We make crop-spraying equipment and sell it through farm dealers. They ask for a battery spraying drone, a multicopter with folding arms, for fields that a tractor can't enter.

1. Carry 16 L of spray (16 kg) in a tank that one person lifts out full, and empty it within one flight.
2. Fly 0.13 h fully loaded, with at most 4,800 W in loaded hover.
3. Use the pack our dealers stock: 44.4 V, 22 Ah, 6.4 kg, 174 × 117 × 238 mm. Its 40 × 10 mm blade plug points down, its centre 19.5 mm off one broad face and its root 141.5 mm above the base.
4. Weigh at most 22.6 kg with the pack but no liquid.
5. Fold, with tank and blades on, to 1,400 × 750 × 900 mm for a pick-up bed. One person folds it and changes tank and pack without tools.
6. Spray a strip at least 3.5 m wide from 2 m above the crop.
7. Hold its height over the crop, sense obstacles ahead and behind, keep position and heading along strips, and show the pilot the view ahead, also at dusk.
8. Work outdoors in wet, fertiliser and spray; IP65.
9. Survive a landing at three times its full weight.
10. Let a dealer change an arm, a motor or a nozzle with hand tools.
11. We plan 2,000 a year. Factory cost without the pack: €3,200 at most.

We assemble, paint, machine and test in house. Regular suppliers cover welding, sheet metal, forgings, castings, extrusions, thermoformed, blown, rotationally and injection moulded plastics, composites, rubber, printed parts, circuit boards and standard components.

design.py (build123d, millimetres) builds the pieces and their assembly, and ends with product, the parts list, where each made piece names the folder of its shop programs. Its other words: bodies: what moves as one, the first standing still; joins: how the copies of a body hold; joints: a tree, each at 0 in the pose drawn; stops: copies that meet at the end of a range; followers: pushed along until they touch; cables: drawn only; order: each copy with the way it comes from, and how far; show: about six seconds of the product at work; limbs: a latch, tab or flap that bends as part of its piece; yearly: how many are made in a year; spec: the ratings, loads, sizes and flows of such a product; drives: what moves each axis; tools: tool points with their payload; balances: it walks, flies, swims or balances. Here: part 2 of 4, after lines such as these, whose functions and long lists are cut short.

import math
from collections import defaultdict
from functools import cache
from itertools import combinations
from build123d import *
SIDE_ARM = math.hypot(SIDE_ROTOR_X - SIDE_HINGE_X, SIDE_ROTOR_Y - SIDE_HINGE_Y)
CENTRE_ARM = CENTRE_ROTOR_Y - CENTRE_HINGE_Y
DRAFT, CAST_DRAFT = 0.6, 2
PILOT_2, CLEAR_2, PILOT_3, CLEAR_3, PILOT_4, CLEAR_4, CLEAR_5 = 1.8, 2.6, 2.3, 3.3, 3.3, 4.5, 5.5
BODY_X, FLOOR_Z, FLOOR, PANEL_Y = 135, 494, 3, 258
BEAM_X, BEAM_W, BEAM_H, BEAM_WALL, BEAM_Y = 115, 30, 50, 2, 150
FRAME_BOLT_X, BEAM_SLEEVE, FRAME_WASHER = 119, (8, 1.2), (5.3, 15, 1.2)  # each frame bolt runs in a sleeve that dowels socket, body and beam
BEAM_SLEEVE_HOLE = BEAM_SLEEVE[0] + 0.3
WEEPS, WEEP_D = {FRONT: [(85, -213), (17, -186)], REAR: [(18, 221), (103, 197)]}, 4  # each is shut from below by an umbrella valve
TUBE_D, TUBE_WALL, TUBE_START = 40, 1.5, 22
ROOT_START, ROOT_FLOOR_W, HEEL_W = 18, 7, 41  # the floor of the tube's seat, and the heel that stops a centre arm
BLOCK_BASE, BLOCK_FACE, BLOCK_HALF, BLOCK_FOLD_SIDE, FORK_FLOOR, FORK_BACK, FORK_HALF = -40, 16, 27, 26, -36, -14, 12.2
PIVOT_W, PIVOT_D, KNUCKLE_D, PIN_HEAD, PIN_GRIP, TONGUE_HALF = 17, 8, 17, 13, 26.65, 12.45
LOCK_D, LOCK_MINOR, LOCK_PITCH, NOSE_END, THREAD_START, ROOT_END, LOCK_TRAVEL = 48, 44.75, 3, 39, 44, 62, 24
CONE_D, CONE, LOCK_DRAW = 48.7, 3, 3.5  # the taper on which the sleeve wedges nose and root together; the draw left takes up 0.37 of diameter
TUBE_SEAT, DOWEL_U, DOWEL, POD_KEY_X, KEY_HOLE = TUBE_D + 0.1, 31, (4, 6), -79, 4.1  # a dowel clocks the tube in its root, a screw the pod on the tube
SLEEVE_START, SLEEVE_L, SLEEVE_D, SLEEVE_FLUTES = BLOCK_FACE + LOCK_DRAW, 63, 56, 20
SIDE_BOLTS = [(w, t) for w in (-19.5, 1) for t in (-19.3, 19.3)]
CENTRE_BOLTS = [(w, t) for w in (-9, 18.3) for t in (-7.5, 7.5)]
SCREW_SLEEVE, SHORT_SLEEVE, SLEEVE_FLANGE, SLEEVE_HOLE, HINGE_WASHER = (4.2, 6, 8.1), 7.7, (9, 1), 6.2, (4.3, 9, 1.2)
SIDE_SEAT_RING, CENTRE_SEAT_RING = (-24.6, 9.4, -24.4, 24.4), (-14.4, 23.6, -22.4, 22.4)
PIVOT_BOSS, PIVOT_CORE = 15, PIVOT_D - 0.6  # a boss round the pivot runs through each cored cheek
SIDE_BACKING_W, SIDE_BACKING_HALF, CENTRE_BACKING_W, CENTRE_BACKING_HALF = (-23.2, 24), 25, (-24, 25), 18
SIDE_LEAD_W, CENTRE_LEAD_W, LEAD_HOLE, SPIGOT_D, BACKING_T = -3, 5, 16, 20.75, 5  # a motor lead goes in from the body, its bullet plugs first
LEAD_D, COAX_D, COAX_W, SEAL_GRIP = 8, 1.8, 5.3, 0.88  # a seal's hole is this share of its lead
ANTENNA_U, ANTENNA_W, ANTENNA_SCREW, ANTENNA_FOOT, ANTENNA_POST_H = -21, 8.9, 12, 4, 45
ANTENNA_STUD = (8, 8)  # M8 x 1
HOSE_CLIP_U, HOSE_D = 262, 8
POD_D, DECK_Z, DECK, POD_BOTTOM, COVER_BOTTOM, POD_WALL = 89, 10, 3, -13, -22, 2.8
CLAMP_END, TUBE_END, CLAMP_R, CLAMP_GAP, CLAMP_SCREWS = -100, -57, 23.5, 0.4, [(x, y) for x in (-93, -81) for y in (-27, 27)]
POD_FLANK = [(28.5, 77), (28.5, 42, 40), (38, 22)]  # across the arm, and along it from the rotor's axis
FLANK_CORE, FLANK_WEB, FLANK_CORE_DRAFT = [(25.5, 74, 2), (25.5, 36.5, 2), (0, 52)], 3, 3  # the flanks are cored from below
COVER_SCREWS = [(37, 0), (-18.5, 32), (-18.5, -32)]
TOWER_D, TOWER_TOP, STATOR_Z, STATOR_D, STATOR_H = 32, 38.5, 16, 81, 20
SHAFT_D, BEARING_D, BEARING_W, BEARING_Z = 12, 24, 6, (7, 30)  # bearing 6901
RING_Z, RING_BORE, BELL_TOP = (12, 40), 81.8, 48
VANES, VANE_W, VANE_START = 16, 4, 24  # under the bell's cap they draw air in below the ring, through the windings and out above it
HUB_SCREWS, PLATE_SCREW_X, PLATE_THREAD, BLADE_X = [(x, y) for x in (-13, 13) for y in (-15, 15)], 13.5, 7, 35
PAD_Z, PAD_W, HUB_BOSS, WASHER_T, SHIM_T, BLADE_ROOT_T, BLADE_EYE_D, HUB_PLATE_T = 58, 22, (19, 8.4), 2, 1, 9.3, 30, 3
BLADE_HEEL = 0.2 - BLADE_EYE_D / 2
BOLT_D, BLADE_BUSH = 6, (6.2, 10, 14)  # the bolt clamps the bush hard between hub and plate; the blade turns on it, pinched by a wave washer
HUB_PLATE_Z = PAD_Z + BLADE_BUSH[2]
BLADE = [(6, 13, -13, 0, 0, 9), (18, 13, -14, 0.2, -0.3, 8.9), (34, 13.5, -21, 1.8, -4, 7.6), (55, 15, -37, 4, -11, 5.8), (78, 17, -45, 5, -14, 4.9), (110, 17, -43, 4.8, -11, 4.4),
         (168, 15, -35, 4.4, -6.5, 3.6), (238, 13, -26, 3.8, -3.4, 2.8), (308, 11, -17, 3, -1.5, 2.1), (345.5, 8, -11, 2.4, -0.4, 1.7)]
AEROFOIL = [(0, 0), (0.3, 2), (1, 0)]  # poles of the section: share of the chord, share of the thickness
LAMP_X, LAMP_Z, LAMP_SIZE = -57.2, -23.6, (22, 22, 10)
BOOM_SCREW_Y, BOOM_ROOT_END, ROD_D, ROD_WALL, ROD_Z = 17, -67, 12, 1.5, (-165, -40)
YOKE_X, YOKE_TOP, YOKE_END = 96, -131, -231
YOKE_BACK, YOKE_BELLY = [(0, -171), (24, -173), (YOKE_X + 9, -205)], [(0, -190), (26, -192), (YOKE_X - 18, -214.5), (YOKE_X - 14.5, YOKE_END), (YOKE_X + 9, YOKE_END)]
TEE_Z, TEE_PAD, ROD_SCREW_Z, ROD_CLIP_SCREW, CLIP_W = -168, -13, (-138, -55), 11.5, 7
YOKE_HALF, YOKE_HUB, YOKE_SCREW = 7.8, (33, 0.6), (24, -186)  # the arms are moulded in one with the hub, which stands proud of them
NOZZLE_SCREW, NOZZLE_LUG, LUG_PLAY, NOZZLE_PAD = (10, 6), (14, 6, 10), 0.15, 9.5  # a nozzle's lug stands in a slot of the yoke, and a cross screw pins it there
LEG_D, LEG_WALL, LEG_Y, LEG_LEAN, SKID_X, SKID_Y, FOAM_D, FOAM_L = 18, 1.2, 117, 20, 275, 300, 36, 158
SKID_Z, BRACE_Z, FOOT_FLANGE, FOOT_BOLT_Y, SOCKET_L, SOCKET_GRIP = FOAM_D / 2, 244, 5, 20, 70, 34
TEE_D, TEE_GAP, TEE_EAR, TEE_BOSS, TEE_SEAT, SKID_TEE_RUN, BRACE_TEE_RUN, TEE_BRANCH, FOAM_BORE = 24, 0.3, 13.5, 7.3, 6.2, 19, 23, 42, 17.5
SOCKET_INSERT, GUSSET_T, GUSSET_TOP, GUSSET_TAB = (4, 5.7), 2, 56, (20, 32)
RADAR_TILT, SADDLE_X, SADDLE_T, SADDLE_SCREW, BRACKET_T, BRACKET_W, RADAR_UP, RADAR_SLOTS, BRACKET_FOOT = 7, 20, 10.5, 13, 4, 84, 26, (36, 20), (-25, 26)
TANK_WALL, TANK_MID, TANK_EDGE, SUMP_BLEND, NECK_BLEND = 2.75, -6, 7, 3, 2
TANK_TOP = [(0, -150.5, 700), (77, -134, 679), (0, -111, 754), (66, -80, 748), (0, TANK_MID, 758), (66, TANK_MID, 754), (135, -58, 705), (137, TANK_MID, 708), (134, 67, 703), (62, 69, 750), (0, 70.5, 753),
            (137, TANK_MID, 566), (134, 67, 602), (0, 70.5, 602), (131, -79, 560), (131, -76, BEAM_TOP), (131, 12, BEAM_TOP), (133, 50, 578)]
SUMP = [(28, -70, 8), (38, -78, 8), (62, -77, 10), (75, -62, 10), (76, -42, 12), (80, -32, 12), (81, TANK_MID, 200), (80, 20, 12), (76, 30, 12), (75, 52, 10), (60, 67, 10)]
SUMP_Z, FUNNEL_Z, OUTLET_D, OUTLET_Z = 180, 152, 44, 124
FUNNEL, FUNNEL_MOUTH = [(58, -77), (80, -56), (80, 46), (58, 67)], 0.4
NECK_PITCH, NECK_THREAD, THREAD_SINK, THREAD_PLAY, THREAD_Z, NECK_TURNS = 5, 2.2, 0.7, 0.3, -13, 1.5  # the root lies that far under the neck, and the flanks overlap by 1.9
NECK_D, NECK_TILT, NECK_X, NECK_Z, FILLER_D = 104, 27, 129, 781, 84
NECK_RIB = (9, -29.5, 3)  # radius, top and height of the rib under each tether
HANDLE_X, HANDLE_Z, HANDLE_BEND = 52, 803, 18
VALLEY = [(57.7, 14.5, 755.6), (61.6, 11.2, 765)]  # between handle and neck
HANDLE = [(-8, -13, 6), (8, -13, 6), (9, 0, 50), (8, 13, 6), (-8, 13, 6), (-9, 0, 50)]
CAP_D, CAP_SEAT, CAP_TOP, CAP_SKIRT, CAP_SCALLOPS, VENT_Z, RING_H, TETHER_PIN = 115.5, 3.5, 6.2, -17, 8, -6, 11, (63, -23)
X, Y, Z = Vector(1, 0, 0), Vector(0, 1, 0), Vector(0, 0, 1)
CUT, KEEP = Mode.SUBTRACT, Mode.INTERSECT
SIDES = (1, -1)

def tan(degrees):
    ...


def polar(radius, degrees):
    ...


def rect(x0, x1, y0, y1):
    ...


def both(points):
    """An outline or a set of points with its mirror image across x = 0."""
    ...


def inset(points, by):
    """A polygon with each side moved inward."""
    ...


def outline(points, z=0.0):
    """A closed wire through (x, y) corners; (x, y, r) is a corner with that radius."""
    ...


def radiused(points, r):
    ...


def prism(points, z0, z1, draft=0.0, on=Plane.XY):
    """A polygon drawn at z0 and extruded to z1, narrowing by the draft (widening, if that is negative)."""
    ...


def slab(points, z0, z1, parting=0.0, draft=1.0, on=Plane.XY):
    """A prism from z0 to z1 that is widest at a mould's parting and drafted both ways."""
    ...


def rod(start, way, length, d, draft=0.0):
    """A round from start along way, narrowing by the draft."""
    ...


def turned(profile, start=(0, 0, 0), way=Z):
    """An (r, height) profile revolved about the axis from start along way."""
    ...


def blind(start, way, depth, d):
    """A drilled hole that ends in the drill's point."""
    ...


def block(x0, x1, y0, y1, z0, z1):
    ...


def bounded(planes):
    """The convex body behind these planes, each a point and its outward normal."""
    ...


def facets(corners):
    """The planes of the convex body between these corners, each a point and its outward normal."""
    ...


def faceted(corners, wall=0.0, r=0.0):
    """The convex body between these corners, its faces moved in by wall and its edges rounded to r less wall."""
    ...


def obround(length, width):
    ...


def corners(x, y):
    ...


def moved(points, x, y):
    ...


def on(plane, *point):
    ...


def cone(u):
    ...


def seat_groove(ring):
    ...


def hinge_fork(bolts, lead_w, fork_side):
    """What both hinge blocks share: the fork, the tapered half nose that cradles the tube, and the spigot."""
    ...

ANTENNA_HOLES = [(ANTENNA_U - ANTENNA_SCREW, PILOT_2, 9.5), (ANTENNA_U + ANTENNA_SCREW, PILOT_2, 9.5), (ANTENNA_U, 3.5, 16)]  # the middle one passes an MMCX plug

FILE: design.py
def make_side_hinge_block(drilled=True):
    boss = rod((0, PIVOT_W, -30), Z, 60, PIVOT_BOSS)
    with BuildPart() as hinge:
        add(hinge_fork(SIDE_BOLTS, SIDE_LEAD_W, 40))
        add(seat_groove(SIDE_SEAT_RING), mode=CUT)
        add([turned([(0, FORK_FLOOR), (4.65, FORK_FLOOR), (5.15, BLOCK_FACE - 1), (5.45, NOSE_END), (0, NOSE_END)], (0, w, t), X) for w, t in SIDE_BOLTS], mode=CUT)
        for up in SIDES:
            cores = ((-12.6, -5.9, 22.6, BLOCK_BASE, BLOCK_FACE - 4), (11.4, 23, 24.2, BLOCK_BASE, -3), (6, 21.5, 23.4, BLOCK_FACE, 3), (3, 9.4, 23.4, BLOCK_FACE, -3.5))
            add([prism(radiused(rect(a, b, up * 15, up * out), 1.2), start, end, DRAFT, Plane.YZ) - boss for a, b, out, start, end in cores], mode=CUT)
        add([prism(radiused(rect(w + 1.5, w + 4.75, t - 4.75, t + 4.75), 1.5), FORK_FLOOR, BLOCK_FACE, -DRAFT, Plane.YZ) for w, t in SIDE_BOLTS if w > 0], mode=CUT)
        add(prism(rect(-3.4, 1, -30, 30), BLOCK_FACE, NOSE_END + 1, -DRAFT, Plane.YZ), mode=CUT)  # the nose's edges stand back from the screws' way
        add(rod((0, PIVOT_W, -30), Z, 60, PIVOT_D if drilled else PIVOT_CORE), mode=CUT)
        if drilled:
            add([blind((u, ANTENNA_W, up * BLOCK_HALF), -Z * up, depth, d) for u, d, depth in ANTENNA_HOLES for up in SIDES], mode=CUT)
    return hinge.part


WAFFLE_U, WAFFLE_W, WAFFLE_FLOOR = [(-37, -28.5), (-26, -17.5), (-15, -6.5), (-4, 4), (6.5, 12)], [(-23.5, -17), (-14.5, -8), (-5.5, 1), (3.5, 10.5), (13, 22.5)], 15.5
FOLD_STOP = PIVOT_W - cone(ROOT_START)[0] - 0.1


def waffle(up):
    return [prism(rect(*u, *w), up * WAFFLE_FLOOR, up * 28, -DRAFT) for u in WAFFLE_U for w in WAFFLE_W if not (u[0] < 0 < u[1] and w[0] < PIVOT_W < w[1])]


def make_centre_hinge_block(drilled=True):
    folded_root = turned([(0, PIVOT_W), (cone(0)[0] + 0.02, PIVOT_W), (cone(NOSE_END)[0] + 0.02, PIVOT_W + NOSE_END), (0, PIVOT_W + NOSE_END)], (PIVOT_W, 0, 0), Y)
    with BuildPart() as hinge:
        add(hinge_fork(CENTRE_BOLTS, CENTRE_LEAD_W, 23))
        add(prism(radiused(rect(BLOCK_FOLD_SIDE - 2.5, HEEL_W, -FORK_HALF, FORK_HALF), 2), BLOCK_BASE, -3, DRAFT, Plane.YZ) - (folded_root & block(-30, 30, PIVOT_W + ROOT_START, 60, -30, 30)))
        add([prism(radiused(rect(BLOCK_FOLD_SIDE + 0.5, HEEL_W - 3.2, up * 1.5, up * (FORK_HALF - 3.2)), 1), BLOCK_BASE, FOLD_STOP - 4, DRAFT, Plane.YZ) for up in SIDES], mode=CUT)
        add(prism(rect(20, PIVOT_W + ROOT_START + 0.3, -FORK_HALF - 0.3, FORK_HALF + 0.3), FOLD_STOP, BLOCK_FACE, -DRAFT, Plane.YZ), mode=CUT)
        add([*waffle(1), *waffle(-1), seat_groove(CENTRE_SEAT_RING)], mode=CUT)
        add(rod((0, PIVOT_W, -30), Z, 60, PIVOT_D if drilled else PIVOT_CORE), mode=CUT)
    return hinge.part


SIDE_BACKING = radiused(rect(*SIDE_BACKING_W, -SIDE_BACKING_HALF, SIDE_BACKING_HALF), 3)
CENTRE_BACKING = radiused(rect(*CENTRE_BACKING_W, -CENTRE_BACKING_HALF, CENTRE_BACKING_HALF), 5)


def backing_plate(edge, bolts, lead_w):
    with BuildPart() as plate:
        add(prism(edge, 0, BACKING_T))
        add([rod((w, t, 0), Z, BACKING_T, d) for w, t, d in (*((w, t, 4) for w, t in bolts), (lead_w, 0, LEAD_HOLE))], mode=CUT)
    return plate.part


def make_side_backing_plate():
    return backing_plate(SIDE_BACKING, SIDE_BOLTS, SIDE_LEAD_W)


def make_centre_backing_plate():
    return backing_plate(CENTRE_BACKING, CENTRE_BOLTS, CENTRE_LEAD_W)


def lead_seal(coax):
    """A bush whose front wall grips the lead; it is slit with a knife to each hole and wrapped round the laid lead"""
    r, grip = LEAD_HOLE / 2, LEAD_D / 2 * SEAL_GRIP
    with BuildPart() as seal:
        add(turned([(grip, 2), (r + 1.5, 2), (r + 1.5, 0), (r + 0.35, 0), (r + 0.35, -14), (r - 0.5, -15), (r - 1.5, -15), (r - 1.7, -1), (grip, -1)]))
        if coax:
            add(rod((COAX_W, 0, -1), Z, 3, COAX_D * SEAL_GRIP), mode=CUT)
    return seal.part


def make_lead_seal():
    return lead_seal(False)


def make_twin_lead_seal():
    return lead_seal(True)


ROOT_DRAFT = 1.5
TONGUE_FILLET = 2.5  # the tongue blends into the floor


def root_core():
    """The room cut for the tube's seat; its floor ties the tongue to the shell."""
    return rod((ROOT_START, 0, 0), X, 90, TUBE_D - 2.7, -ROOT_DRAFT) - prism(rect(ROOT_FLOOR_W, 30, -30, 30), ROOT_START, TUBE_START, ROOT_DRAFT, Plane.YZ)


def make_arm_root(machined=True):
    knuckle, lean, flat, floor = KNUCKLE_D / 2, TONGUE_HALF * tan(ROOT_DRAFT), TONGUE_HALF - 0.2, ROOT_START + 0.4
    with BuildPart() as root:
        shell = turned([(0, ROOT_START), cone(ROOT_START), cone(NOSE_END - 1), (LOCK_D / 2, NOSE_END), (LOCK_D / 2, ROOT_END - 1.5), (LOCK_D / 2 - 1.5, ROOT_END), (0, ROOT_END)], way=X)
        add(shell & slab(rect(ROOT_START, ROOT_END, -30, 30), -30, 30, draft=ROOT_DRAFT))
        add(slab(rect(0, NOSE_END + 0.6, -40, 0.1), -30, 30, draft=-ROOT_DRAFT), mode=CUT)
        tongue = slab([(0, PIVOT_W - knuckle + 0.5), (ROOT_START, ROOT_FLOOR_W + 0.3), (ROOT_START + 3, ROOT_FLOOR_W + 0.3), (ROOT_START + 3, 24), (0, 24)], -flat - TONGUE_FILLET, flat + TONGUE_FILLET, draft=ROOT_DRAFT)
        tongue -= [prism([(-20, up * flat), (floor, up * flat, TONGUE_FILLET), (floor, up * 30), (-20, up * 30)], -30, 30, on=Plane.XZ) for up in SIDES]
        add(tongue & slab(rect(-20, BLOCK_FACE - 0.5, 0, 40), -30, 30, draft=ROOT_DRAFT).fuse(rod((14, 0, 0), X, 20, CONE_D + 1)))
        add(turned([(0, -TONGUE_HALF), (knuckle - lean, -TONGUE_HALF), (knuckle, 0), (knuckle - lean, TONGUE_HALF), (0, TONGUE_HALF)], (0, PIVOT_W, 0)))
        if machined:  # the forging is solid
            add(root_core(), mode=CUT)
            add([rod((0, PIVOT_W, -14), Z, 28, PIVOT_D), rod((TUBE_START, 0, 0), X, ROOT_END, TUBE_SEAT), rod((DOWEL_U, 15, 0), Y, 15, DOWEL[0] - 0.02)], mode=CUT)
    return root.part


SLEEVE_THREAD = (THREAD_START + LOCK_DRAW - SLEEVE_START, ROOT_END + LOCK_DRAW + 1 - SLEEVE_START)  # from the mouth; both ends leave room for the draw


def make_lock_sleeve(threaded=True):
    r, (start, end), minor = SLEEVE_D / 2, SLEEVE_THREAD, LOCK_MINOR / 2
    seat = [(minor - 0.1, end), (LOCK_D / 2, end), (LOCK_D / 2, start)] if threaded else [(minor + 0.1, start)]
    shoulder, throat = end + 2 * LOCK_PITCH, cone(THREAD_START)[0]
    with BuildPart() as sleeve:
        add(turned([(cone(SLEEVE_START)[0] + 0.4, 0), (r + 0.15, 0), (r - 0.36, 45), (r - 4.5, SLEEVE_L - 1), (r - 5.3, SLEEVE_L), (TUBE_D / 2 + 0.4, SLEEVE_L), (TUBE_D / 2 + 0.6, shoulder), (minor - 0.16, shoulder),
                    *seat, (throat - 0.04, start), (throat, THREAD_START - SLEEVE_START), (cone(SLEEVE_START + 0.5)[0], 0.5)]))
        add([prism(rect(r - 0.6, r + 3, -1.5, 1.5), 6, 53, -DRAFT).rotate(Axis.Z, (k + 0.5) * 360 / SLEEVE_FLUTES) for k in range(SLEEVE_FLUTES)], mode=CUT)
    return sleeve.part


# A screw in the pin's end draws the fork's cheeks onto the tongue through disc springs: 1.1 kN takes out the play, and its 4 N m of friction brake a centre arm's fall
PIN_L, PIN_D, PIN_HEAD_T, PIN_THREAD, DISC_SPRINGS = 2 * PIN_GRIP - 0.6, PIVOT_D - 0.05, 1.7, (5, 10), (5.2, 15, 1.5)


def make_pivot_pin():
    r, (size, depth) = PIN_D / 2, PIN_THREAD
    with BuildPart() as pin:
        add(turned([(0, PIN_HEAD_T), (PIN_HEAD / 2 - 0.4, PIN_HEAD_T), (PIN_HEAD / 2, PIN_HEAD_T - 0.4), (PIN_HEAD / 2, 0), (r, 0), (r, 0.6 - PIN_L), (r - 0.6, -PIN_L), (0, -PIN_L)]))
        add([rod((0, 0, -PIN_L), Z, depth, size), blind((0, 0, -PIN_L), Z, depth + 2.5, size - 0.8)], mode=CUT)
    return pin.part


def arm_tube(arm, dowel_ways):
    with BuildPart() as tube:
        with BuildSketch(Plane.YZ):
            Circle(TUBE_D / 2)
            Circle(TUBE_D / 2 - TUBE_WALL, mode=CUT)
        extrude(amount=arm + TUBE_END - TUBE_START)
        add([rod((u - TUBE_START, 0, 0), way, TUBE_D, KEY_HOLE) for u, way in ((arm + POD_KEY_X, Z), *((DOWEL_U, way) for way in dowel_ways))], mode=CUT)
    return tube.part


def make_side_arm_tube():
    return arm_tube(SIDE_ARM, (Y, -Y))


def make_centre_arm_tube():
    return arm_tube(CENTRE_ARM, (-Z,))


HOSE_CLIP_SCREW, HOSE_CLIP_LUG, HOSE_CLIP_EYE = -25.5, 3, -36


def make_hose_clip():
    with BuildPart() as clip:
        with BuildSketch():
            Circle(TUBE_D / 2 + 1.8)
            Polygon(*rect(-7, HOSE_CLIP_LUG, -30, -20), align=None)
            Polygon(*rect(-5, -0.6, -33, -29), align=None)
            with Locations((-2, HOSE_CLIP_EYE)):
                Circle(HOSE_D / 2 + 1.6)
                Circle(HOSE_D / 2, mode=CUT)
            Polygon(*rect(-5.3, 1.3, -45, HOSE_CLIP_EYE - 1), align=None, mode=CUT)
            Circle(TUBE_D / 2, mode=CUT)
            Polygon(*rect(-0.6, 0.6, -30.2, -15), align=None, mode=CUT)
        extrude(amount=CLIP_W / 2, both=True)
        add([rod((0, HOSE_CLIP_SCREW, 0), X, 6, CLEAR_3), rod((0, HOSE_CLIP_SCREW, 0), -X, 8, PILOT_3)], mode=CUT)
    return clip.part


def make_antenna_post(tapped=True):
    with BuildPart() as mast:
        add(prism(obround(2 * ANTENNA_SCREW + 8, 11), -0.5, ANTENNA_FOOT))
        add(rod((0, 0, -0.5), Z, ANTENNA_POST_H + 0.5, 14.6, DRAFT))
        add(prism([(-20, 20 * tan(DRAFT)), (20, -20 * tan(DRAFT)), (20, -2), (-20, -2)], -20, 20, on=Plane.XZ), mode=CUT)
        add(rod((0, 0, -1), Z, ANTENNA_POST_H + 2, 7.95, DRAFT), mode=CUT)
        if tapped:
            add(rod((0, 0, ANTENNA_POST_H), -Z, ANTENNA_STUD[1] + 2, ANTENNA_STUD[0]), mode=CUT)
        add([rod((side * ANTENNA_SCREW, 0, -1), Z, ANTENNA_FOOT + 2, CLEAR_2) for side in SIDES], mode=CUT)
    return mast.part


# ---------------------------------------------------------------- motor pods and rotors
POD_R, CLAMP_EAR = POD_D / 2, {1: 5, -1: 9}
COVER_THREAD, GLUE_GAP = 8, 0.02
BEARING_SEAT, JOURNAL, CAP_BORE = BEARING_D + 0.02, SHAFT_D + 0.006, SHAFT_D - 0.02  # both outer rings are bonded, the lower one while a spring sets its preload; the journal is k5
PHASE_HOLE, PHASE_D, POD_PORT, LAMP_HOLE, LAMP_LEAD_D = (24.5, 0, 9), 2.8, (-5, 13.5), (-51, 5), 2
PHASE_WAYS, PORT_WAYS = [polar(2, 180 + 120 * k) for k in range(3)], (1.4, -4.2)  # where the leads pass their seals
POD_DRAIN, POD_VENT, KEY_BOSS_Z = (-27, 14), (-27, -14), CLAMP_R + 0.7
COVER_FLOOR, POD_RING, POD_GROOVE = 2.2, (83, 1), (1.5, 0.75)  # an O-ring in the cover's rim, which still bears on the base and passes it the controller's heat


def clamp_half(up, inner_end):
    with BuildPart() as half:
        add(rod((CLAMP_END, 0, 0), X, inner_end - CLAMP_END, 2 * CLAMP_R) & prism(rect(CLAMP_END, 0, -40, 40), up * CLAMP_GAP, up * 30, CAST_DRAFT))
        add(prism([(CLAMP_END, -31.5), (-75, -31.5, 3), (-66, -22), (-66, 22), (-75, 31.5, 3), (CLAMP_END, 31.5)], up * CLAMP_GAP, up * CLAMP_EAR[up], CAST_DRAFT))
    return half.part


def pod_flanks():
    """The clamp's ears sweep on into the drum, and carry the rotor's moment past the trough's neck."""
    flanks = prism(both(POD_FLANK), -CLAMP_GAP, POD_BOTTOM, CAST_DRAFT) - prism(both(FLANK_CORE), POD_BOTTOM, -CLAMP_GAP - FLANK_WEB, FLANK_CORE_DRAFT)
    return flanks.rotate(Axis.Z, 90)


def pod_room():
    return turned([(0, POD_BOTTOM), (POD_R - POD_WALL - 0.3, POD_BOTTOM), (POD_R - POD_WALL - 1, DECK_Z - DECK - 0.7), (POD_R - POD_WALL - 1.7, DECK_Z - DECK), (0, DECK_Z - DECK)])


def trough_drain():
    """Two cores that pass each other and leave a window at the low end of the tube's trough: one from above, one from below."""
    return prism(rect(-POD_R - 4, -POD_R - 1, -3, 3), -TUBE_D / 2 + 0.3, 0, -CAST_DRAFT), prism(rect(-POD_R - 0.85, -POD_R + 2, -2.2, 2.2), POD_BOTTOM - 0.8, LAMP_Z - 1, -3.5)


def make_pod_base(machined=True):
    stock = 0 if machined else 0.3
    with BuildPart() as base:
        add([clamp_half(-1, -36), pod_flanks()])
        add(prism(radiused(moved(rect(-LAMP_SIZE[0] / 2, LAMP_SIZE[0] / 2, -LAMP_SIZE[1] / 2, LAMP_SIZE[1] / 2), LAMP_X, 0), 4), LAMP_Z, -15, -CAST_DRAFT))
        add(rod((CLAMP_END - 1, 0, 0), X, 80, TUBE_D) - rod((0, 0, 1), -Z, 30, POD_D + 4, -CAST_DRAFT), mode=CUT)
        add((prism(rect(TUBE_END - 0.1, TUBE_END + 3, -21, 21), -21, -CLAMP_GAP, CAST_DRAFT) & rod((CLAMP_END, 0, 0), X, 80, TUBE_D + 2)) - rod((CLAMP_END, 0, 0), X, 80, TUBE_D - 5))  # the tube's stop
        add(rod((0, 0, POD_BOTTOM), -Z, 15, POD_D - 0.4, -CAST_DRAFT), mode=CUT)
        add(turned([(0, POD_BOTTOM), (POD_R - 0.4, POD_BOTTOM), (POD_R, -CLAMP_GAP), (POD_R - 0.3, DECK_Z), (0, DECK_Z)]))
        add([pod_room(), *trough_drain()], mode=CUT)
        seat = [(TOWER_D / 2 - GLUE_GAP, STATOR_Z), (TOWER_D / 2 - GLUE_GAP, TOWER_TOP)] if machined else [(TOWER_D / 2 + 0.8, STATOR_Z + stock), (TOWER_D / 2 + stock, TOWER_TOP)]
        add(turned([(0, DECK_Z - 1), (18.2, DECK_Z - 1), (18, STATOR_Z + stock), *seat, (0, TOWER_TOP)]))
        top = BEARING_Z[1] + BEARING_W
        bore = [(BEARING_SEAT / 2, BEARING_Z[0] + 0.6), (BEARING_SEAT / 2, top)] if machined else [(BEARING_D / 2 - stock, BEARING_Z[0] + 0.6 + stock), (BEARING_D / 2 - 1.3, top - stock)]
        add(turned([(0, BEARING_Z[0]), (BEARING_SEAT / 2 + 0.6, BEARING_Z[0]), *bore, (10.3, bore[1][1]), (10.3, TOWER_TOP), (0, TOWER_TOP)]), mode=CUT)
        for x, y in COVER_SCREWS:
            boss = prism([(9, -3.8), (-3.8, -3.8, 3.7), (-3.8, 3.8, 3.7), (9, 3.8)], POD_BOTTOM, DECK_Z - DECK + 1, -CAST_DRAFT, Plane(origin=(x, y, 0), x_dir=(x, y, 0), z_dir=Z))
            add(boss & rod((0, 0, -20), Z, 30, POD_D - 3))
            add(turned([(0, 0), (1.5, 0), (1.5, COVER_THREAD), (1.25, COVER_THREAD), (1.25, COVER_THREAD + 1.55), (0, COVER_THREAD + 2)], (x, y, POD_BOTTOM)) if machined else rod((x, y, POD_BOTTOM), Z, 6, 2.5, 3), mode=CUT)
        add(rod((*PHASE_HOLE[:2], 0), Z, DECK_Z, PHASE_HOLE[2]), mode=CUT)
        if machined:
            add(rod((-50, 0, POD_PORT[0]), X, 12, POD_PORT[1]), mode=CUT)
            add([rod((x, y, 0), -Z, 12, 3) for x, y in CLAMP_SCREWS], mode=CUT)
            add(rod((LAMP_HOLE[0], 0, LAMP_Z), Z, 5, LAMP_HOLE[1]), mode=CUT)
    return base.part


def make_pod_clamp(drilled=True):
    with BuildPart() as clamp:
        add(clamp_half(1, -36))
        add(rod((POD_KEY_X, 0, KEY_BOSS_Z), -Z, 4, 8, -CAST_DRAFT))
        add(rod((CLAMP_END - 1, 0, 0), X, 80, TUBE_D), mode=CUT)
        add(rod((0, 0, 0), Z, 30, POD_D + 2, -CAST_DRAFT), mode=CUT)
        add([prism(moved(radiused(rect(-4.5, 4.5, -10, 10), 4), x, 0), 15, 25, -CAST_DRAFT) for x in (POD_KEY_X - 9.5, POD_KEY_X + 9.5)], mode=CUT)
        if drilled:
            add([rod((POD_KEY_X, 0, 0), Z, KEY_BOSS_Z, 4), *(rod((x, y, 0), Z, 6, CLEAR_3) for x, y in CLAMP_SCREWS)], mode=CUT)
    return clamp.part


BOOM_BOSS, BOOM_THREAD = (8.8, 13), 8


def make_pod_cover(tapped=True):
    r, step, middle, (width, depth) = POD_R - 0.5, POD_BOTTOM - 4, sum(POD_RING) / 2, POD_GROOVE
    outside = [(0, COVER_BOTTOM), (r - 6.5, COVER_BOTTOM), (r - 5, step), (r - 0.2, POD_BOTTOM - 2), (r, POD_BOTTOM)]
    with BuildPart() as cover:
        add(turned([*outside, (r - 6.6, POD_BOTTOM), (r - 8.4, COVER_BOTTOM + COVER_FLOOR), (0, COVER_BOTTOM + COVER_FLOOR)]))
        add(turned([(middle - width / 2, POD_BOTTOM), (middle + width / 2, POD_BOTTOM), (middle + width / 2 - 0.07, POD_BOTTOM - depth), (middle - width / 2 + 0.07, POD_BOTTOM - depth)]), mode=CUT)
        for x, y in COVER_SCREWS:
            add(rod((x, y, POD_BOTTOM), -Z, 8, 10, -CAST_DRAFT) & rod((0, 0, POD_BOTTOM), -Z, 8, 2 * r - 12, 12))
            add([rod((x, y, POD_BOTTOM - 3), -Z, 7, 6.2, -CAST_DRAFT), rod((x, y, POD_BOTTOM), -Z, 3, CLEAR_3)], mode=CUT)
        for side in SIDES:
            foot = Vector(0, side * BOOM_SCREW_Y, COVER_BOTTOM)
            add(rod(foot + Z, Z, BOOM_BOSS[1] - 1, BOOM_BOSS[0], CAST_DRAFT))
            add([rod(foot, Z, BOOM_THREAD, 4), blind(foot, Z, BOOM_THREAD + 2.1, PILOT_4)] if tapped else rod(foot, Z, 8, 3.1, CAST_DRAFT), mode=CUT)
        add([rod((x, y, COVER_BOTTOM), Z, COVER_FLOOR + 1, WEEP_D) for x, y in (POD_DRAIN, POD_VENT)], mode=CUT)
    return cover.part


def plug_seal(d, length, ways):
    """A soft plug for a hole of that size, with a tight hole for each lead; slit to them with a knife"""
    with BuildPart() as seal:
        add(turned([(0, 0), (d / 2 + 0.3, 0), (d / 2 + 0.3, length - 0.8), (d / 2 - 0.3, length), (0, length)]))
        add([rod((x, y, 0), Z, length, lead_d * SEAL_GRIP) for x, y, lead_d in ways], mode=CUT)
    return seal.part


def make_pod_bush():
    return plug_seal(POD_PORT[1], 5.5, [(x, 0, d) for x, d in zip(PORT_WAYS, (LEAD_D, LAMP_LEAD_D))])


def make_phase_seal():
    return plug_seal(PHASE_HOLE[2], DECK + 1.5, [(x, y, PHASE_D) for x, y in PHASE_WAYS])


BELL_HUB_Z, BELL_UNDER, BELL_SPIGOT = BEARING_Z[1] + BEARING_W, BELL_TOP - 4.5, (39, RING_Z[1] - 2.5)


def make_bell_cap(machined=True):
    stock, spigot = (0 if machined else 0.4), RING_BORE / 2 - GLUE_GAP
    bore = [(CAP_BORE / 2, BELL_HUB_Z), (CAP_BORE / 2, BELL_TOP)] if machined else [(SHAFT_D / 2 - 0.6, BELL_HUB_Z - stock), (SHAFT_D / 2 - 1, BELL_TOP - 3), (0, BELL_TOP - 3), (0, BELL_TOP)]
    with BuildPart() as cap:
        add(turned([*bore, (POD_R - 7, BELL_TOP), (POD_R, BELL_TOP - 2.5), (POD_R, BELL_UNDER), (9.8, BELL_UNDER), (9.5, TOWER_TOP + 0.8), (7.9, TOWER_TOP + 0.8), (7.7, BELL_HUB_Z - stock)]))
        fan = turned([(VANE_START - 1, BELL_UNDER + 0.5), (POD_R - 1.5, BELL_UNDER + 0.5), (POD_R - 1.7, RING_Z[1] - stock), (spigot + stock * 1.3, RING_Z[1] - stock), (spigot + stock, BELL_SPIGOT[1]),
                      (BELL_SPIGOT[0], BELL_SPIGOT[1]), (BELL_SPIGOT[0] - 0.2, RING_Z[1] + 0.3), (VANE_START + 2, RING_Z[1] + 0.3)])
        vane = fan & prism(rect(0, POD_R + 1, -VANE_W / 2, VANE_W / 2), BELL_UNDER + 0.5, BELL_SPIGOT[1], CAST_DRAFT)
        add([vane.rotate(Axis.Z, 360 * k / VANES) for k in range(VANES)])
        if machined:
            add([rod((x, y, BELL_TOP), -Z, 6, 3) for x, y in HUB_SCREWS], mode=CUT)
    return cap.part


SHAFT_HEAD, SHAFT_THREAD, SHAFT_END = (16, 2.5), 14, BEARING_Z[0] + 0.5  # it ends short, so that its screw clamps both inner rings and their spacer


def make_rotor_shaft():
    r, end = JOURNAL / 2, SHAFT_END
    with BuildPart() as shaft:
        add(turned([(0, end), (r - 0.5, end), (r, end + 0.5), (r, BELL_TOP), (SHAFT_HEAD[0] / 2, BELL_TOP), (SHAFT_HEAD[0] / 2, BELL_TOP + SHAFT_HEAD[1]), (0, BELL_TOP + SHAFT_HEAD[1])]))
        add(turned([(0, end), (3, end), (3, end + SHAFT_THREAD), (2.5, end + SHAFT_THREAD), (2.5, end + SHAFT_THREAD + 4), (0, end + SHAFT_THREAD + 5.5)]), mode=CUT)
    return shaft.part


SPACER = (15.5, 12.2, BEARING_Z[1] - BEARING_Z[0] - BEARING_W)  # between the inner rings
PRELOAD_SPRING = (19.5, 23.5)  # between the outer rings


def make_bearing_spacer():
    with BuildPart() as spacer:
        with BuildSketch():
            Circle(SPACER[0] / 2)
            Circle(SPACER[1] / 2, mode=CUT)
        extrude(amount=SPACER[2])
    return spacer.part


def make_propeller_hub(machined=True):
    x, y = HUB_BOSS
    with BuildPart() as hub:
        add(prism(obround(2 * BLADE_X + PAD_W, PAD_W), BELL_TOP, PAD_Z, CAST_DRAFT))
        add(prism(radiused(rect(-18, 18, -19.5, 19.5), 4.5), BELL_TOP, BELL_TOP + 4, CAST_DRAFT))
        add(prism(radiused(rect(-x, x, -y, y), 3), PAD_Z - 1, HUB_PLATE_Z, CAST_DRAFT))
        add(rod((0, 0, BELL_TOP), Z, SHAFT_HEAD[1] + 0.5, SHAFT_HEAD[0] + 0.25, CAST_DRAFT), mode=CUT)
        add(rod((0, 0, BELL_TOP), Z, HUB_PLATE_Z - BELL_TOP - 3, 12.6, CAST_DRAFT), mode=CUT)
        for side in SIDES:
            add(prism(radiused(rect(side * 10, side * (BLADE_X - 7.5), 3.5 - PAD_W / 2, PAD_W / 2 - 3.5), 1.5), BELL_TOP, PAD_Z - 3.5, CAST_DRAFT), mode=CUT)
            add(prism(radiused(rect(side * 10.2, side * (x - 2.4), 2.6 - y, y - 2.6), 1.5), BELL_TOP, HUB_PLATE_Z - PLATE_THREAD, CAST_DRAFT), mode=CUT)
            add(rod((side * BLADE_X, 0, BELL_TOP), Z, PAD_Z - BELL_TOP, BOLT_D) if machined else rod((side * BLADE_X, 0, PAD_Z), -Z, PAD_Z - BELL_TOP, 4.6, CAST_DRAFT), mode=CUT)
            add(rod((side * PLATE_SCREW_X, 0, HUB_PLATE_Z), -Z, PLATE_THREAD, 4) if machined else rod((side * PLATE_SCREW_X, 0, HUB_PLATE_Z), -Z, PLATE_THREAD - 2, 3.1, CAST_DRAFT), mode=CUT)
        if machined:
            add([rod((*p, BELL_TOP), Z, 4, CLEAR_3) for p in HUB_SCREWS], mode=CUT)
    return hub.part


HUB_PLATE = (2 * BLADE_X + PAD_W, PAD_W)
HUB_PLATE_HOLES = [(side * x, d) for side in SIDES for x, d in ((BLADE_X, BOLT_D + 0.5), (PLATE_SCREW_X, CLEAR_4))] + [(0, 6)]


def make_hub_plate():
    with BuildPart() as plate:
        with BuildSketch():
            SlotOverall(*HUB_PLATE)
            for x, d in HUB_PLATE_HOLES:
                with Locations((x, 0)):
                    Circle(d / 2, mode=CUT)
        extrude(amount=HUB_PLATE_T)
    return plate.part


def blade_stations(count=28):
    """Stations that crowd toward the root, on curves through the listed ones that never overshoot them."""
    rates = [[(v - u) / (b[0] - a[0]) for u, v in zip(a, b)] for a, b in zip(BLADE, BLADE[1:])]
    slopes = [rates[0], *([2 * p * q / (p + q) if p * q > 0 else 0 for p, q in zip(a, b)] for a, b in zip(rates, rates[1:])), rates[-1]]
    for i in range(count):
        x = BLADE[0][0] + (BLADE[-1][0] - BLADE[0][0]) * (i / (count - 1)) ** 1.6
        k = max(j for j in range(len(BLADE) - 1) if BLADE[j][0] <= x)
        h = BLADE[k + 1][0] - BLADE[k][0]
        t = (x - BLADE[k][0]) / h
        yield [(1 + 2 * t) * (1 - t) ** 2 * a + t * (1 - t) ** 2 * h * p + t * t * (3 - 2 * t) * b + t * t * (t - 1) * h * q for a, b, p, q in zip(BLADE[k], BLADE[k + 1], slopes[k], slopes[k + 1])]

def aerofoil(x, lead, trail, lead_z, trail_z, thick, land=0.9):
    """A cambered section with a small land at both edges; toward the root it turns symmetric."""
    back = 0.5 + 0.38 * min((x - BLADE[0][0]) / 60, 1)
    top, under = ([Vector(x, lead + (trail - lead) * s, lead_z + (trail_z - lead_z) * s + up * (land / 2 + share * (thick - land) * h)) for s, h in AEROFOIL] for up, share in ((1, back), (-1, 1 - back)))
    return Wire([Edge.make_bezier(*top), Edge.make_line(top[-1], under[-1]), Edge.make_bezier(*under), Edge.make_line(under[0], top[0])])


ROOT_CORE_W, ROOT_CORE_DEPTH, EYE_CORE_R, EYE_CORES, SHANK_CORES = 2.8, 5.3, 10.8, (54, 92, 128, 163), [(6.6, 4.2, 39, -3), (6.8, -3, 42, -3.5)]  # the root is cored from below; a slot has a start, a length and a slant


def blade_cores():
    under = -BLADE_ROOT_T / 2
    pins = [rod((*polar(EYE_CORE_R, turn * side), under - 1), Z, ROOT_CORE_DEPTH + 1, ROOT_CORE_W, 2) for turn in EYE_CORES for side in SIDES]
    return pins + [Pos(x, y) * Rot(Z=slant) * prism(moved(obround(length, ROOT_CORE_W), length / 2, 0), under - 2, under + ROOT_CORE_DEPTH - 0.4, 2) for x, y, length, slant in SHANK_CORES]


def make_ccw_blade():
    with BuildPart() as wing:
        add(Solid.make_loft([aerofoil(*station) for station in blade_stations()], ruled=True))  # straight from station to station
        add(rod((0, 0, -BLADE_ROOT_T / 2), Z, BLADE_ROOT_T, BLADE_EYE_D, DRAFT))
        add(rod((0, 0, -BLADE_ROOT_T / 2), Z, BLADE_ROOT_T, BLADE_BUSH[1] + 0.3, DRAFT), mode=CUT)
        add(prism(rect(BLADE_HEEL - 3, BLADE_HEEL, -5, 5), -BLADE_ROOT_T / 2, BLADE_ROOT_T / 2, -DRAFT), mode=CUT)
        add(blade_cores(), mode=CUT)
    return wing.part


def make_cw_blade():
    return mirror(make_ccw_blade(), Plane.XZ)


LAMP_BOARD = (16, 15, 1)


def make_lamp_lens():
    length, width, height = LAMP_SIZE
    with BuildPart() as lens:
        add(prism(radiused(rect(-length / 2, length / 2, -width / 2, width / 2), 4), 0, -height, 5))
        fillet(lens.edges().group_by(Axis.Z)[0], 2.5)
        add([prism(rect(x - 0.7, x + 0.7, side * (width / 2 - 0.6), side * width), -1.5, -height, -5) for x in (-3.5, 3.5) for side in SIDES], mode=CUT)
        add(prism(radiused(rect(2 - length / 2, length / 2 - 2, 2 - width / 2, width / 2 - 2), 2), 0, 2 - height, 5), mode=CUT)
    return lens.part


def make_lamp_board():
    with BuildPart() as board:
        with BuildSketch():
            Rectangle(*LAMP_BOARD[:2])
        extrude(amount=LAMP_BOARD[2])
    return board.part


# ---------------------------------------------------------------- spray booms
def make_boom_root():
    with BuildPart() as root:
        add(prism(radiused(rect(-12, 12, -23, 23), 4), COVER_BOTTOM, COVER_BOTTOM - 9, 2))
        add(turned([(0, COVER_BOTTOM - 8), (11.5, COVER_BOTTOM - 8), (11.5, COVER_BOTTOM - 9), (9.2, COVER_BOTTOM - 13, 10), (8.65, BOOM_ROOT_END), (0, BOOM_ROOT_END)]))
        add(rod((0, 0, COVER_BOTTOM), -Z, COVER_BOTTOM - ROD_Z[1] - 3, 12, 2), mode=CUT)
        add(rod((0, 0, BOOM_ROOT_END), Z, ROD_Z[1] - BOOM_ROOT_END, ROD_D + 0.4, DRAFT / 2), mode=CUT)
        add([rod((0, side * BOOM_SCREW_Y, COVER_BOTTOM), -Z, 9, SCREW_SLEEVE[1] - 0.2) for side in SIDES], mode=CUT)
        add(rod((0, 0, ROD_SCREW_Z[1]), -X, 10, CLEAR_3), mode=CUT)
    return root.part


def make_boom_rod():
    with BuildPart() as tube:
        with BuildSketch(Plane.XY.offset(ROD_Z[0])):
            Circle(ROD_D / 2)
            Circle(ROD_D / 2 - ROD_WALL, mode=CUT)
        extrude(amount=ROD_Z[1] - ROD_Z[0])
        add([rod((0, 0, z), -X, 7, PILOT_3) for z in ROD_SCREW_Z], mode=CUT)
    return tube.part


YOKE_UNDER, YOKE_CROTCH = [(0, YOKE_END - 9), (YOKE_X + 9, YOKE_END - 9)], YOKE_BELLY[0][1] - 5


def yoke_side(upper, lower):
    return prism([*((-x, z) for x, z in reversed(upper[1:])), *upper, *reversed(lower), *((-x, z) for x, z in lower[1:])], -20, 20, on=Plane.XZ)


def yoke_hollows():
    (reach, width, _), under_roof = NOZZLE_LUG, yoke_side(moved(YOKE_BACK, 0, -3), YOKE_UNDER)
    end, slot = YOKE_X - reach - 0.5, width / 2 + LUG_PLAY
    channel = prism(both([(YOKE_X - 3, -slot), (YOKE_X - 3, slot)]), YOKE_END, ROD_Z[0], DRAFT).fuse(prism(rect(-end, end, -5.2, 5.2), YOKE_END, ROD_Z[0], DRAFT)) & under_roof
    channel = channel.cut(*(prism(rect(side * YOKE_SCREW[0] - 2.6, side * YOKE_SCREW[0] + 2.6, -9, 9), YOKE_CROTCH, ROD_Z[0], -DRAFT) & yoke_side([(0, YOKE_TOP), (YOKE_X + 9, YOKE_TOP)], YOKE_BELLY) for side in SIDES))
    return [channel, rod((0, 0, YOKE_END), Z, ROD_Z[0] - 3 - YOKE_END, 12.8, DRAFT), *(rod((side * YOKE_X, 0, YOKE_END), Z, 40, 10.7, DRAFT) for side in SIDES)]


def yoke_front(z, proud=0.0):
    return (z - YOKE_END) * tan(DRAFT) - YOKE_HALF - proud


NOZZLE_SCREWS = [Vector(side * (YOKE_X - NOZZLE_SCREW[0]), yoke_front(YOKE_END + NOZZLE_SCREW[1]), YOKE_END + NOZZLE_SCREW[1]) for side in SIDES]
YOKE_SCREWS = [Vector(x, yoke_front(z, YOKE_HUB[1]), z) for x, z in both([YOKE_SCREW])]
YOKE_HOLES = [((-9, 0, ROD_SCREW_Z[0]), X, CLEAR_3, 4), ((0, TEE_PAD - 1, TEE_Z - 9), Y, PILOT_3, 9), *((seat - Y * 0.2, Y, CLEAR_3, YOKE_HALF) for seat in NOZZLE_SCREWS),
              *((seat - Y * 0.2, Y, PILOT_3, YOKE_HALF + NOZZLE_PAD + 0.5) for seat in NOZZLE_SCREWS + YOKE_SCREWS)]


def make_nozzle_yoke(drilled=True):
    reach, proud = YOKE_HUB
    with BuildPart() as yoke:
        add(prism(rect(-YOKE_X, YOKE_X, -YOKE_HALF, YOKE_HALF), YOKE_END, ROD_Z[0], DRAFT) & yoke_side(YOKE_BACK, YOKE_BELLY))
        add(prism(rect(-reach, reach, -YOKE_HALF - proud, YOKE_HALF + proud), YOKE_END, ROD_Z[0], DRAFT) & yoke_side(moved(YOKE_BACK, 0, proud), YOKE_BELLY))
        add([rod((side * YOKE_X, 0, YOKE_END), Z, 40, 16.8, DRAFT) & yoke_side(moved(YOKE_BACK, 0, 0.5), YOKE_UNDER) for side in SIDES])
        above = yoke_side([(0, YOKE_TOP), (YOKE_X + 9, YOKE_TOP)], YOKE_BELLY)
        add(rod((0, 0, YOKE_CROTCH), Z, YOKE_TOP - YOKE_CROTCH, 18.6, DRAFT) & above)
        add(prism(rect(-2.7, 2.7, TEE_PAD - 0.2, 0), YOKE_CROTCH, TEE_Z, DRAFT) & above)
        add([prism(rect(seat.X - 3, seat.X + 3, 0, NOZZLE_PAD), YOKE_END, seat.Z + 4, DRAFT) for seat in NOZZLE_SCREWS])
        add(yoke_hollows(), mode=CUT)
        add(rod((0, 0, ROD_Z[0]), Z, 40, ROD_D + 0.22, -DRAFT), mode=CUT)
        if drilled:
            add([rod(at, way, depth, d) for at, way, d, depth in YOKE_HOLES], mode=CUT)
    return yoke.part


def make_rod_clip():
    """A split ring on a boom's rod, with an open eye that holds the hose over its tee."""
    eye = TEE_PAD - TEE_HALF
    with BuildPart() as clip:
        with BuildSketch():
            Circle(ROD_D / 2 + 2.4)
            Polygon(*rect(-7, HOSE_CLIP_LUG, 4, ROD_CLIP_SCREW + 4), align=None)
            Polygon(*rect(-1.5, 1.5, eye, 0), align=None)
            with Locations((0, eye)):
                Circle(HOSE_D / 2 + 1.6)
                Circle(HOSE_D / 2, mode=CUT)
            Polygon(*rect(-3.3, 3.3, eye - HOSE_D, eye - 1), align=None, mode=CUT)
            Circle(ROD_D / 2, mode=CUT)
            Polygon(*rect(-0.6, 0.6, 0, ROD_CLIP_SCREW + 5), align=None, mode=CUT)
        extrude(amount=CLIP_W / 2, both=True)
        add([rod((0, ROD_CLIP_SCREW, 0), X, 6, CLEAR_3), rod((0, ROD_CLIP_SCREW, 0), -X, 8, PILOT_3)], mode=CUT)
    return clip.part


# ---------------------------------------------------------------- landing gear
LEG_DOWN = Vector(math.sin(math.radians(LEG_LEAN)), 0, -math.cos(math.radians(LEG_LEAN)))
LEG_OUT = Y.cross(LEG_DOWN) * -1


def leg_x(z):
    return SKID_X - (z - SKID_Z) * tan(LEG_LEAN)


SOCKET_TOP = Vector(leg_x(FLOOR_Z), 0, FLOOR_Z)
LEG_TOP = SOCKET_TOP + LEG_DOWN * (SOCKET_L - SOCKET_GRIP)
LEG_L = (Vector(SKID_X, 0, SKID_Z) - LEG_TOP).length - LEG_D / 2
BRACE_X = leg_x(BRACE_Z) - 13
SOCKET_SCREWS = [SOCKET_TOP + LEG_DOWN * s + LEG_OUT * TEE_EAR for s in (SOCKET_L - 25, SOCKET_L - 7)]


def gear_tube(length):
    with BuildPart() as tube:
        with BuildSketch():
            Circle(LEG_D / 2)
            Circle(LEG_D / 2 - LEG_WALL, mode=CUT)
        extrude(amount=length / 2, both=True)
    return tube.part


def make_leg():
    return gear_tube(LEG_L)


def make_brace():
    return gear_tube(2 * BRACE_X)


def make_skid():
    return gear_tube(2 * SKID_Y)


def make_skid_sleeve():
    with BuildPart() as sleeve:
        with BuildSketch():
            Circle(FOAM_D / 2)
            Circle(FOAM_BORE / 2, mode=CUT)
        extrude(amount=FOAM_L)
    return sleeve.part


SOCKET_AXIS = Plane(origin=SOCKET_TOP, x_dir=LEG_OUT, z_dir=LEG_DOWN)


def socket_core():
    """The leg's seat, the drafted room above it, and the clamping slit."""
    seat = SOCKET_L - SOCKET_GRIP
    room = turned([(0, 0), (7, 0), (7.4, seat), (LEG_D / 2, seat), (LEG_D / 2, SOCKET_L - 1), (LEG_D / 2 + 0.5, SOCKET_L), (LEG_D / 2 + 0.5, SOCKET_L + 40), (0, SOCKET_L + 40)]).fuse(prism(rect(5, 20, -0.5, 0.5), seat + 2, SOCKET_L + 40, -DRAFT))
    return (SOCKET_AXIS * room) & block(0, 200, -50, 50, 300, FLOOR_Z - FOOT_FLANGE - 0.6)


def socket_recess():
    return prism(radiused(rect(-9, 20, -9, 9), 8), -6, 14, 2, SOCKET_AXIS) & block(0, 200, -50, 50, FLOOR_Z - 2.6, 520)


def make_leg_socket(drilled=True):
    with BuildPart() as socket:
        add(rod(SOCKET_TOP - LEG_DOWN * 6, LEG_DOWN, SOCKET_L + 6, TEE_D + 0.6))
        add(slab([(SOCKET_TOP.X, FLOOR_Z - 1), (BEAM_X + 13, FLOOR_Z - 1), (BEAM_X + 13, FLOOR_Z - 6), (leg_x(462) + 11, 462), (leg_x(462), 462)], -1.6, 1.6, on=Plane.XZ))
        for at in SOCKET_SCREWS:
            add(turned([(0, -TEE_SEAT), (4, -TEE_SEAT), (4.1, 0), (4, TEE_BOSS), (0, TEE_BOSS)], at, -Y))
        add(slab(rect(SOCKET_TOP.X - 16, BEAM_X + 14, FLOOR_Z - FOOT_FLANGE - 0.2, FLOOR_Z + 9), -FOOT_BOLT_Y - 8, FOOT_BOLT_Y + 8, draft=DRAFT, on=Plane.XZ))
        add(block(0, 200, -50, 50, FLOOR_Z, 520), mode=CUT)
        add(socket_core(), mode=CUT)
        add(socket_recess(), mode=CUT)
        if drilled:
            add([rod((FRAME_BOLT_X, i * FOOT_BOLT_Y, FLOOR_Z), -Z, 6, BEAM_SLEEVE_HOLE) for i in SIDES], mode=CUT)
        add([rod(at - Y * TEE_BOSS, Y, depth, d) for at in SOCKET_SCREWS for d, depth in ((CLEAR_3, 2 * TEE_BOSS), (SOCKET_INSERT[0], TEE_BOSS))], mode=CUT)
    return socket.part


def tee_half(run, branch_way, screws, up=1):
    """Half of a split tee, lying on z = 0: a tube runs through along x, another ends at it."""
    way = Vector(*polar(1, branch_way))
    with BuildPart() as half:
        add([rod((-run, 0, 0), X, 2 * run, TEE_D), rod((0, 0, 0), way, TEE_BRANCH, TEE_D - 0.4)])
        add([rod((x, y, 0), Z * up, TEE_BOSS if d == PILOT_3 else TEE_SEAT, 8, 1) for x, y, d in screws])
        add(block(-60, 60, -60, 60, up * TEE_GAP, -up * 20), mode=CUT)
        add([rod((-run, 0, 0), X, 2 * run, LEG_D), rod(way * 0.5, way, TEE_BRANCH, LEG_D + 0.02)], mode=CUT)
        add([rod((x, y, 0), Z * up, 12, d, -DRAFT / 2 if d == PILOT_3 else 0) for x, y, d in screws], mode=CUT)
    return half.part


SKID_TEE_SCREWS = [(side * TEE_EAR, y, CLEAR_3 if side > 0 else PILOT_3) for side in SIDES for y in (TEE_EAR, 36)]
BRACE_WAY = 90 - LEG_LEAN  # from the leg's upward direction


def brace_tee_screws(d):
    c, s = polar(1, BRACE_WAY)
    crotch = [polar((TEE_EAR + 0.5) / math.sin(math.radians(half)), angle) for half, angle in ((BRACE_WAY / 2, BRACE_WAY / 2), (90 - BRACE_WAY / 2, 90 + BRACE_WAY / 2))]
    return [(x, y, d) for x, y in (*crotch, *((37 * c - i * TEE_EAR * s, 37 * s + i * TEE_EAR * c) for i in SIDES))]


def make_skid_tee_half():
    return tee_half(SKID_TEE_RUN, 90, SKID_TEE_SCREWS)


def make_brace_tee_cap():
    return tee_half(BRACE_TEE_RUN, BRACE_WAY, brace_tee_screws(CLEAR_3))


def make_brace_tee_base():
    return tee_half(BRACE_TEE_RUN, BRACE_WAY, brace_tee_screws(PILOT_3), -1)


def make_radar_saddle():
    with BuildPart() as saddle:
        add(prism(obround(2 * SADDLE_SCREW + 9.6, 9.6), TEE_GAP, SADDLE_T, DRAFT))
        add(rod((0, -9, 0), Y, 18, LEG_D), mode=CUT)
        add([rod((side * SADDLE_SCREW, 0, 0), Z, 12, CLEAR_4 - 0.1, -DRAFT) for side in SIDES], mode=CUT)
    return saddle.part


RADAR_TOP, RADAR_DOWN_Y = RADAR_UP + 36, -5
RADAR_FACE = Plane(origin=(0, 0, 0), x_dir=X, z_dir=(0, -1, tan(RADAR_TILT))).offset(SADDLE_T + BRACKET_T)
BRACKET_HOLES = [*corners(SADDLE_X, SADDLE_SCREW), *moved(corners(*RADAR_SLOTS), 0, RADAR_UP)]
GUSSET_NOTCHES = [rect(side * (BRACKET_W / 2 - GUSSET_T - 0.1), side * (BRACKET_W / 2 + 1), *GUSSET_TAB) for side in SIDES]
FOOT_HOLES = [(side * RADAR_SLOTS[0], RADAR_DOWN_Y + RADAR_SLOTS[1]) for side in SIDES]


def upright_y(depth, z):
    return z * tan(RADAR_TILT) - depth / math.cos(math.radians(RADAR_TILT))


def make_radar_gusset():
    """A truss on the brace, bonded into each side of a radar's bracket; a tab keys it to the upright. Cut from sheet"""
    (level, end), (low, high) = BRACKET_FOOT, GUSSET_TAB
    tab = [tuple(on(RADAR_FACE, 0, along, -depth))[1:] for along, depth in ((high - 0.2, BRACKET_T), (high - 0.7, 0.2), (low + 0.2, 0.2), (low + 0.2, BRACKET_T))]
    with BuildPart() as gusset:
        add(prism([(end, level), (end, level + 6), (upright_y(SADDLE_T, GUSSET_TOP) + 4, GUSSET_TOP), (upright_y(SADDLE_T, GUSSET_TOP), GUSSET_TOP), *tab,
                   (upright_y(SADDLE_T, level + 5), level + 5), (upright_y(SADDLE_T, level) + 5, level)], 0, GUSSET_T))
        add([rod((0, 0, 0), Z, GUSSET_T, LEG_D + 0.4), *(prism(radiused(window, 1.2), 0, GUSSET_T) for window in ([(-5.5, 13), (11.5, 13), (-1.5, 48)], [(-6, -21), (22.5, -21), (16.5, -4)]))], mode=CUT)
    return gusset.part


def make_radar_bracket():
    """An angle round the brace's axis: the upright leans back, the foot lies level."""
    level, end = BRACKET_FOOT
    tops = [tuple(on(RADAR_FACE, 0, RADAR_TOP, -depth))[1:] for depth in (0, BRACKET_T)]
    with BuildPart() as bracket:
        add(prism([*tops, (upright_y(SADDLE_T, level), level, BRACKET_T), (end, level), (end, level - BRACKET_T), (upright_y(SADDLE_T + BRACKET_T, level - BRACKET_T), level - BRACKET_T, 2 * BRACKET_T)],
                  -BRACKET_W / 2, BRACKET_W / 2, on=Plane.YZ))
        add([rod(on(RADAR_FACE, x, y, 0), -RADAR_FACE.z_dir, BRACKET_T, 4) for x, y in BRACKET_HOLES] + [rod((x, y, level), -Z, BRACKET_T, 4) for x, y in FOOT_HOLES], mode=CUT)
        add([prism(notch, 0, -BRACKET_T, on=RADAR_FACE) for notch in GUSSET_NOTCHES], mode=CUT)
    return bracket.part


# ---------------------------------------------------------------- tank
def neck_plane(side):
    c, s = polar(1, NECK_TILT)
    return Plane(origin=(side * NECK_X, TANK_MID, NECK_Z), x_dir=(side * c, 0, -s), z_dir=(side * s, 0, c))


def outlet_plane(y, turn):
    return Plane(origin=(0, y, OUTLET_Z), x_dir=polar(1, turn), z_dir=-Z)


THREAD_FLANK, THREAD_CREST, CAP_GROOVE = 8, 1.6, 2.5  # the flanks and the crest of a neck's thread, and the square groove in a cap
CAP_RELIEF = 4  # behind a cap's thread; it holds the gasket


def neck_thread(neck, d):
    root = d / 2 - THREAD_SINK
    foot, crest = THREAD_CREST / 2 + (NECK_THREAD + 0.4) * tan(THREAD_FLANK), root + NECK_THREAD
    section = Plane.XZ * Face(outline([(root - 0.4, THREAD_Z + foot), (crest - 0.04, THREAD_Z + THREAD_CREST / 2), (crest + 0.04, THREAD_Z - THREAD_CREST / 2), (root - 0.4, THREAD_Z - foot)]))
    return neck * Solid.sweep(section, Edge.make_helix(NECK_PITCH, NECK_PITCH * NECK_TURNS, root, (0, 0, THREAD_Z)), is_frenet=True).rotate(Axis.Z, 90)


def cap_bore(d):
    """The radii of a cap's thread: its crest, and the floor of its groove."""
    return d / 2 - THREAD_SINK + THREAD_PLAY, d / 2 - THREAD_SINK + NECK_THREAD + THREAD_PLAY


CAP_THREAD_Z = THREAD_Z + (CAP_GROOVE - THREAD_CREST) / 2 - (NECK_THREAD - THREAD_PLAY) * tan(THREAD_FLANK) - 0.02  # the cap bears on the underside of the neck's thread


def cap_cuts(neck, d, seat, skirt):
    """Bore, lead-in, relief and groove of a cap; cut on the lathe, as the shop's moulds have no unscrewing core"""
    crest, floor = cap_bore(d)
    room = turned([(0, skirt), (crest + 0.8, skirt), (crest, skirt + 0.8), (crest, seat - CAP_RELIEF), (floor + 0.1, seat - CAP_RELIEF), (floor + 0.1, seat), (0, seat)])
    groove = Plane.XZ * Face(outline(rect(crest - 0.5, floor, CAP_THREAD_Z - CAP_GROOVE / 2, CAP_THREAD_Z + CAP_GROOVE / 2)))
    turn = Solid.sweep(groove, Edge.make_helix(NECK_PITCH, NECK_PITCH, crest, (0, 0, CAP_THREAD_Z)), is_frenet=True).rotate(Axis.Z, 90)
    below = block(-d, d, -d, d, skirt - 9, seat - 1)
    return [neck * cut for cut in (room, *(Pos(0, 0, k * NECK_PITCH) * turn & below for k in range(-2, 3)))]


def blended(body, addition, r):
    whole = body.fuse(addition)
    return whole.fillet(r, new_edges(body, addition, combined=whole))


def valleys():
    """What keeps the wall whole where the handle's corners run into the necks."""
    ends, r = [[Vector(i * x, TANK_MID + j * y, z) for x, y, z in VALLEY] for i, j in corners(1, 1)], NECK_BLEND + TANK_WALL - 0.1
    return [turned([(0, -r), (r, -r, r - 0.5), (r, (b - a).length + r, r - 0.5), (0, (b - a).length + r)], a, b - a) for a, b in ends]


@cache
def tank_form(wall, outlet_z):
    """The tank's outside, or with a wall its room: shoulder and sump, funnel, outlet, necks and handle."""
    form = blended(faceted(both(TANK_TOP), 0, TANK_EDGE), prism(both(SUMP), OUTLET_Z, 640), SUMP_BLEND)
    form = form.offset_3d([], -wall, kind=Kind.ARC) if wall else form
    funnel = facets([(x * k, TANK_MID + (y - TANK_MID) * k, z) for x, y in both(FUNNEL) for k, z in ((1, SUMP_Z), (FUNNEL_MOUTH, FUNNEL_Z))])
    form &= bounded([(point - n * wall, n) for point, n in funnel if n.Z < 0])
    form = blended(form, rod((0, TANK_MID, outlet_z), Z, SUMP_Z - outlet_z, OUTLET_D - 2 * (THREAD_SINK + wall)), SUMP_BLEND + wall)
    r, root, step = NECK_D / 2 - wall, NECK_D / 2 - THREAD_SINK - wall, CAP_SKIRT - wall * 0.15
    for neck in map(neck_plane, SIDES):
        profile = [(0, -wall), (root, -wall, 3 - wall * 0.5), (root, step + 1.5), (r, step - 2.5), (r, -95), (0, -95)]
        form = blended(form, turned(profile, neck.origin, neck.z_dir), NECK_BLEND + wall)
        bead, top = NECK_RIB[0] - wall, NECK_RIB[1] - wall
        form = form.fuse(turned([(0, top), (bead, top, bead - 1), (bead, -98), (0, -98)], on(neck, NECK_D / 2 + NECK_RIB[2] - NECK_RIB[0], 0, 0), neck.z_dir))
    with BuildLine(Plane.XZ.offset(-TANK_MID)) as bow:
        FilletPolyline((-HANDLE_X, 735), (-HANDLE_X, HANDLE_Z), (HANDLE_X, HANDLE_Z), (HANDLE_X, 735), radius=HANDLE_BEND)
    path = bow.wire()
    form = blended(form, Solid.sweep(Plane(origin=path @ 0, x_dir=Y.cross(path % 0), z_dir=path % 0) * Face(outline(inset(HANDLE, wall))), path), NECK_BLEND + wall)
    return form.cut(*valleys()) if wall else form.fuse(neck_thread(outlet_plane(TANK_MID, 0), OUTLET_D), *(neck_thread(neck_plane(side), NECK_D) for side in SIDES))
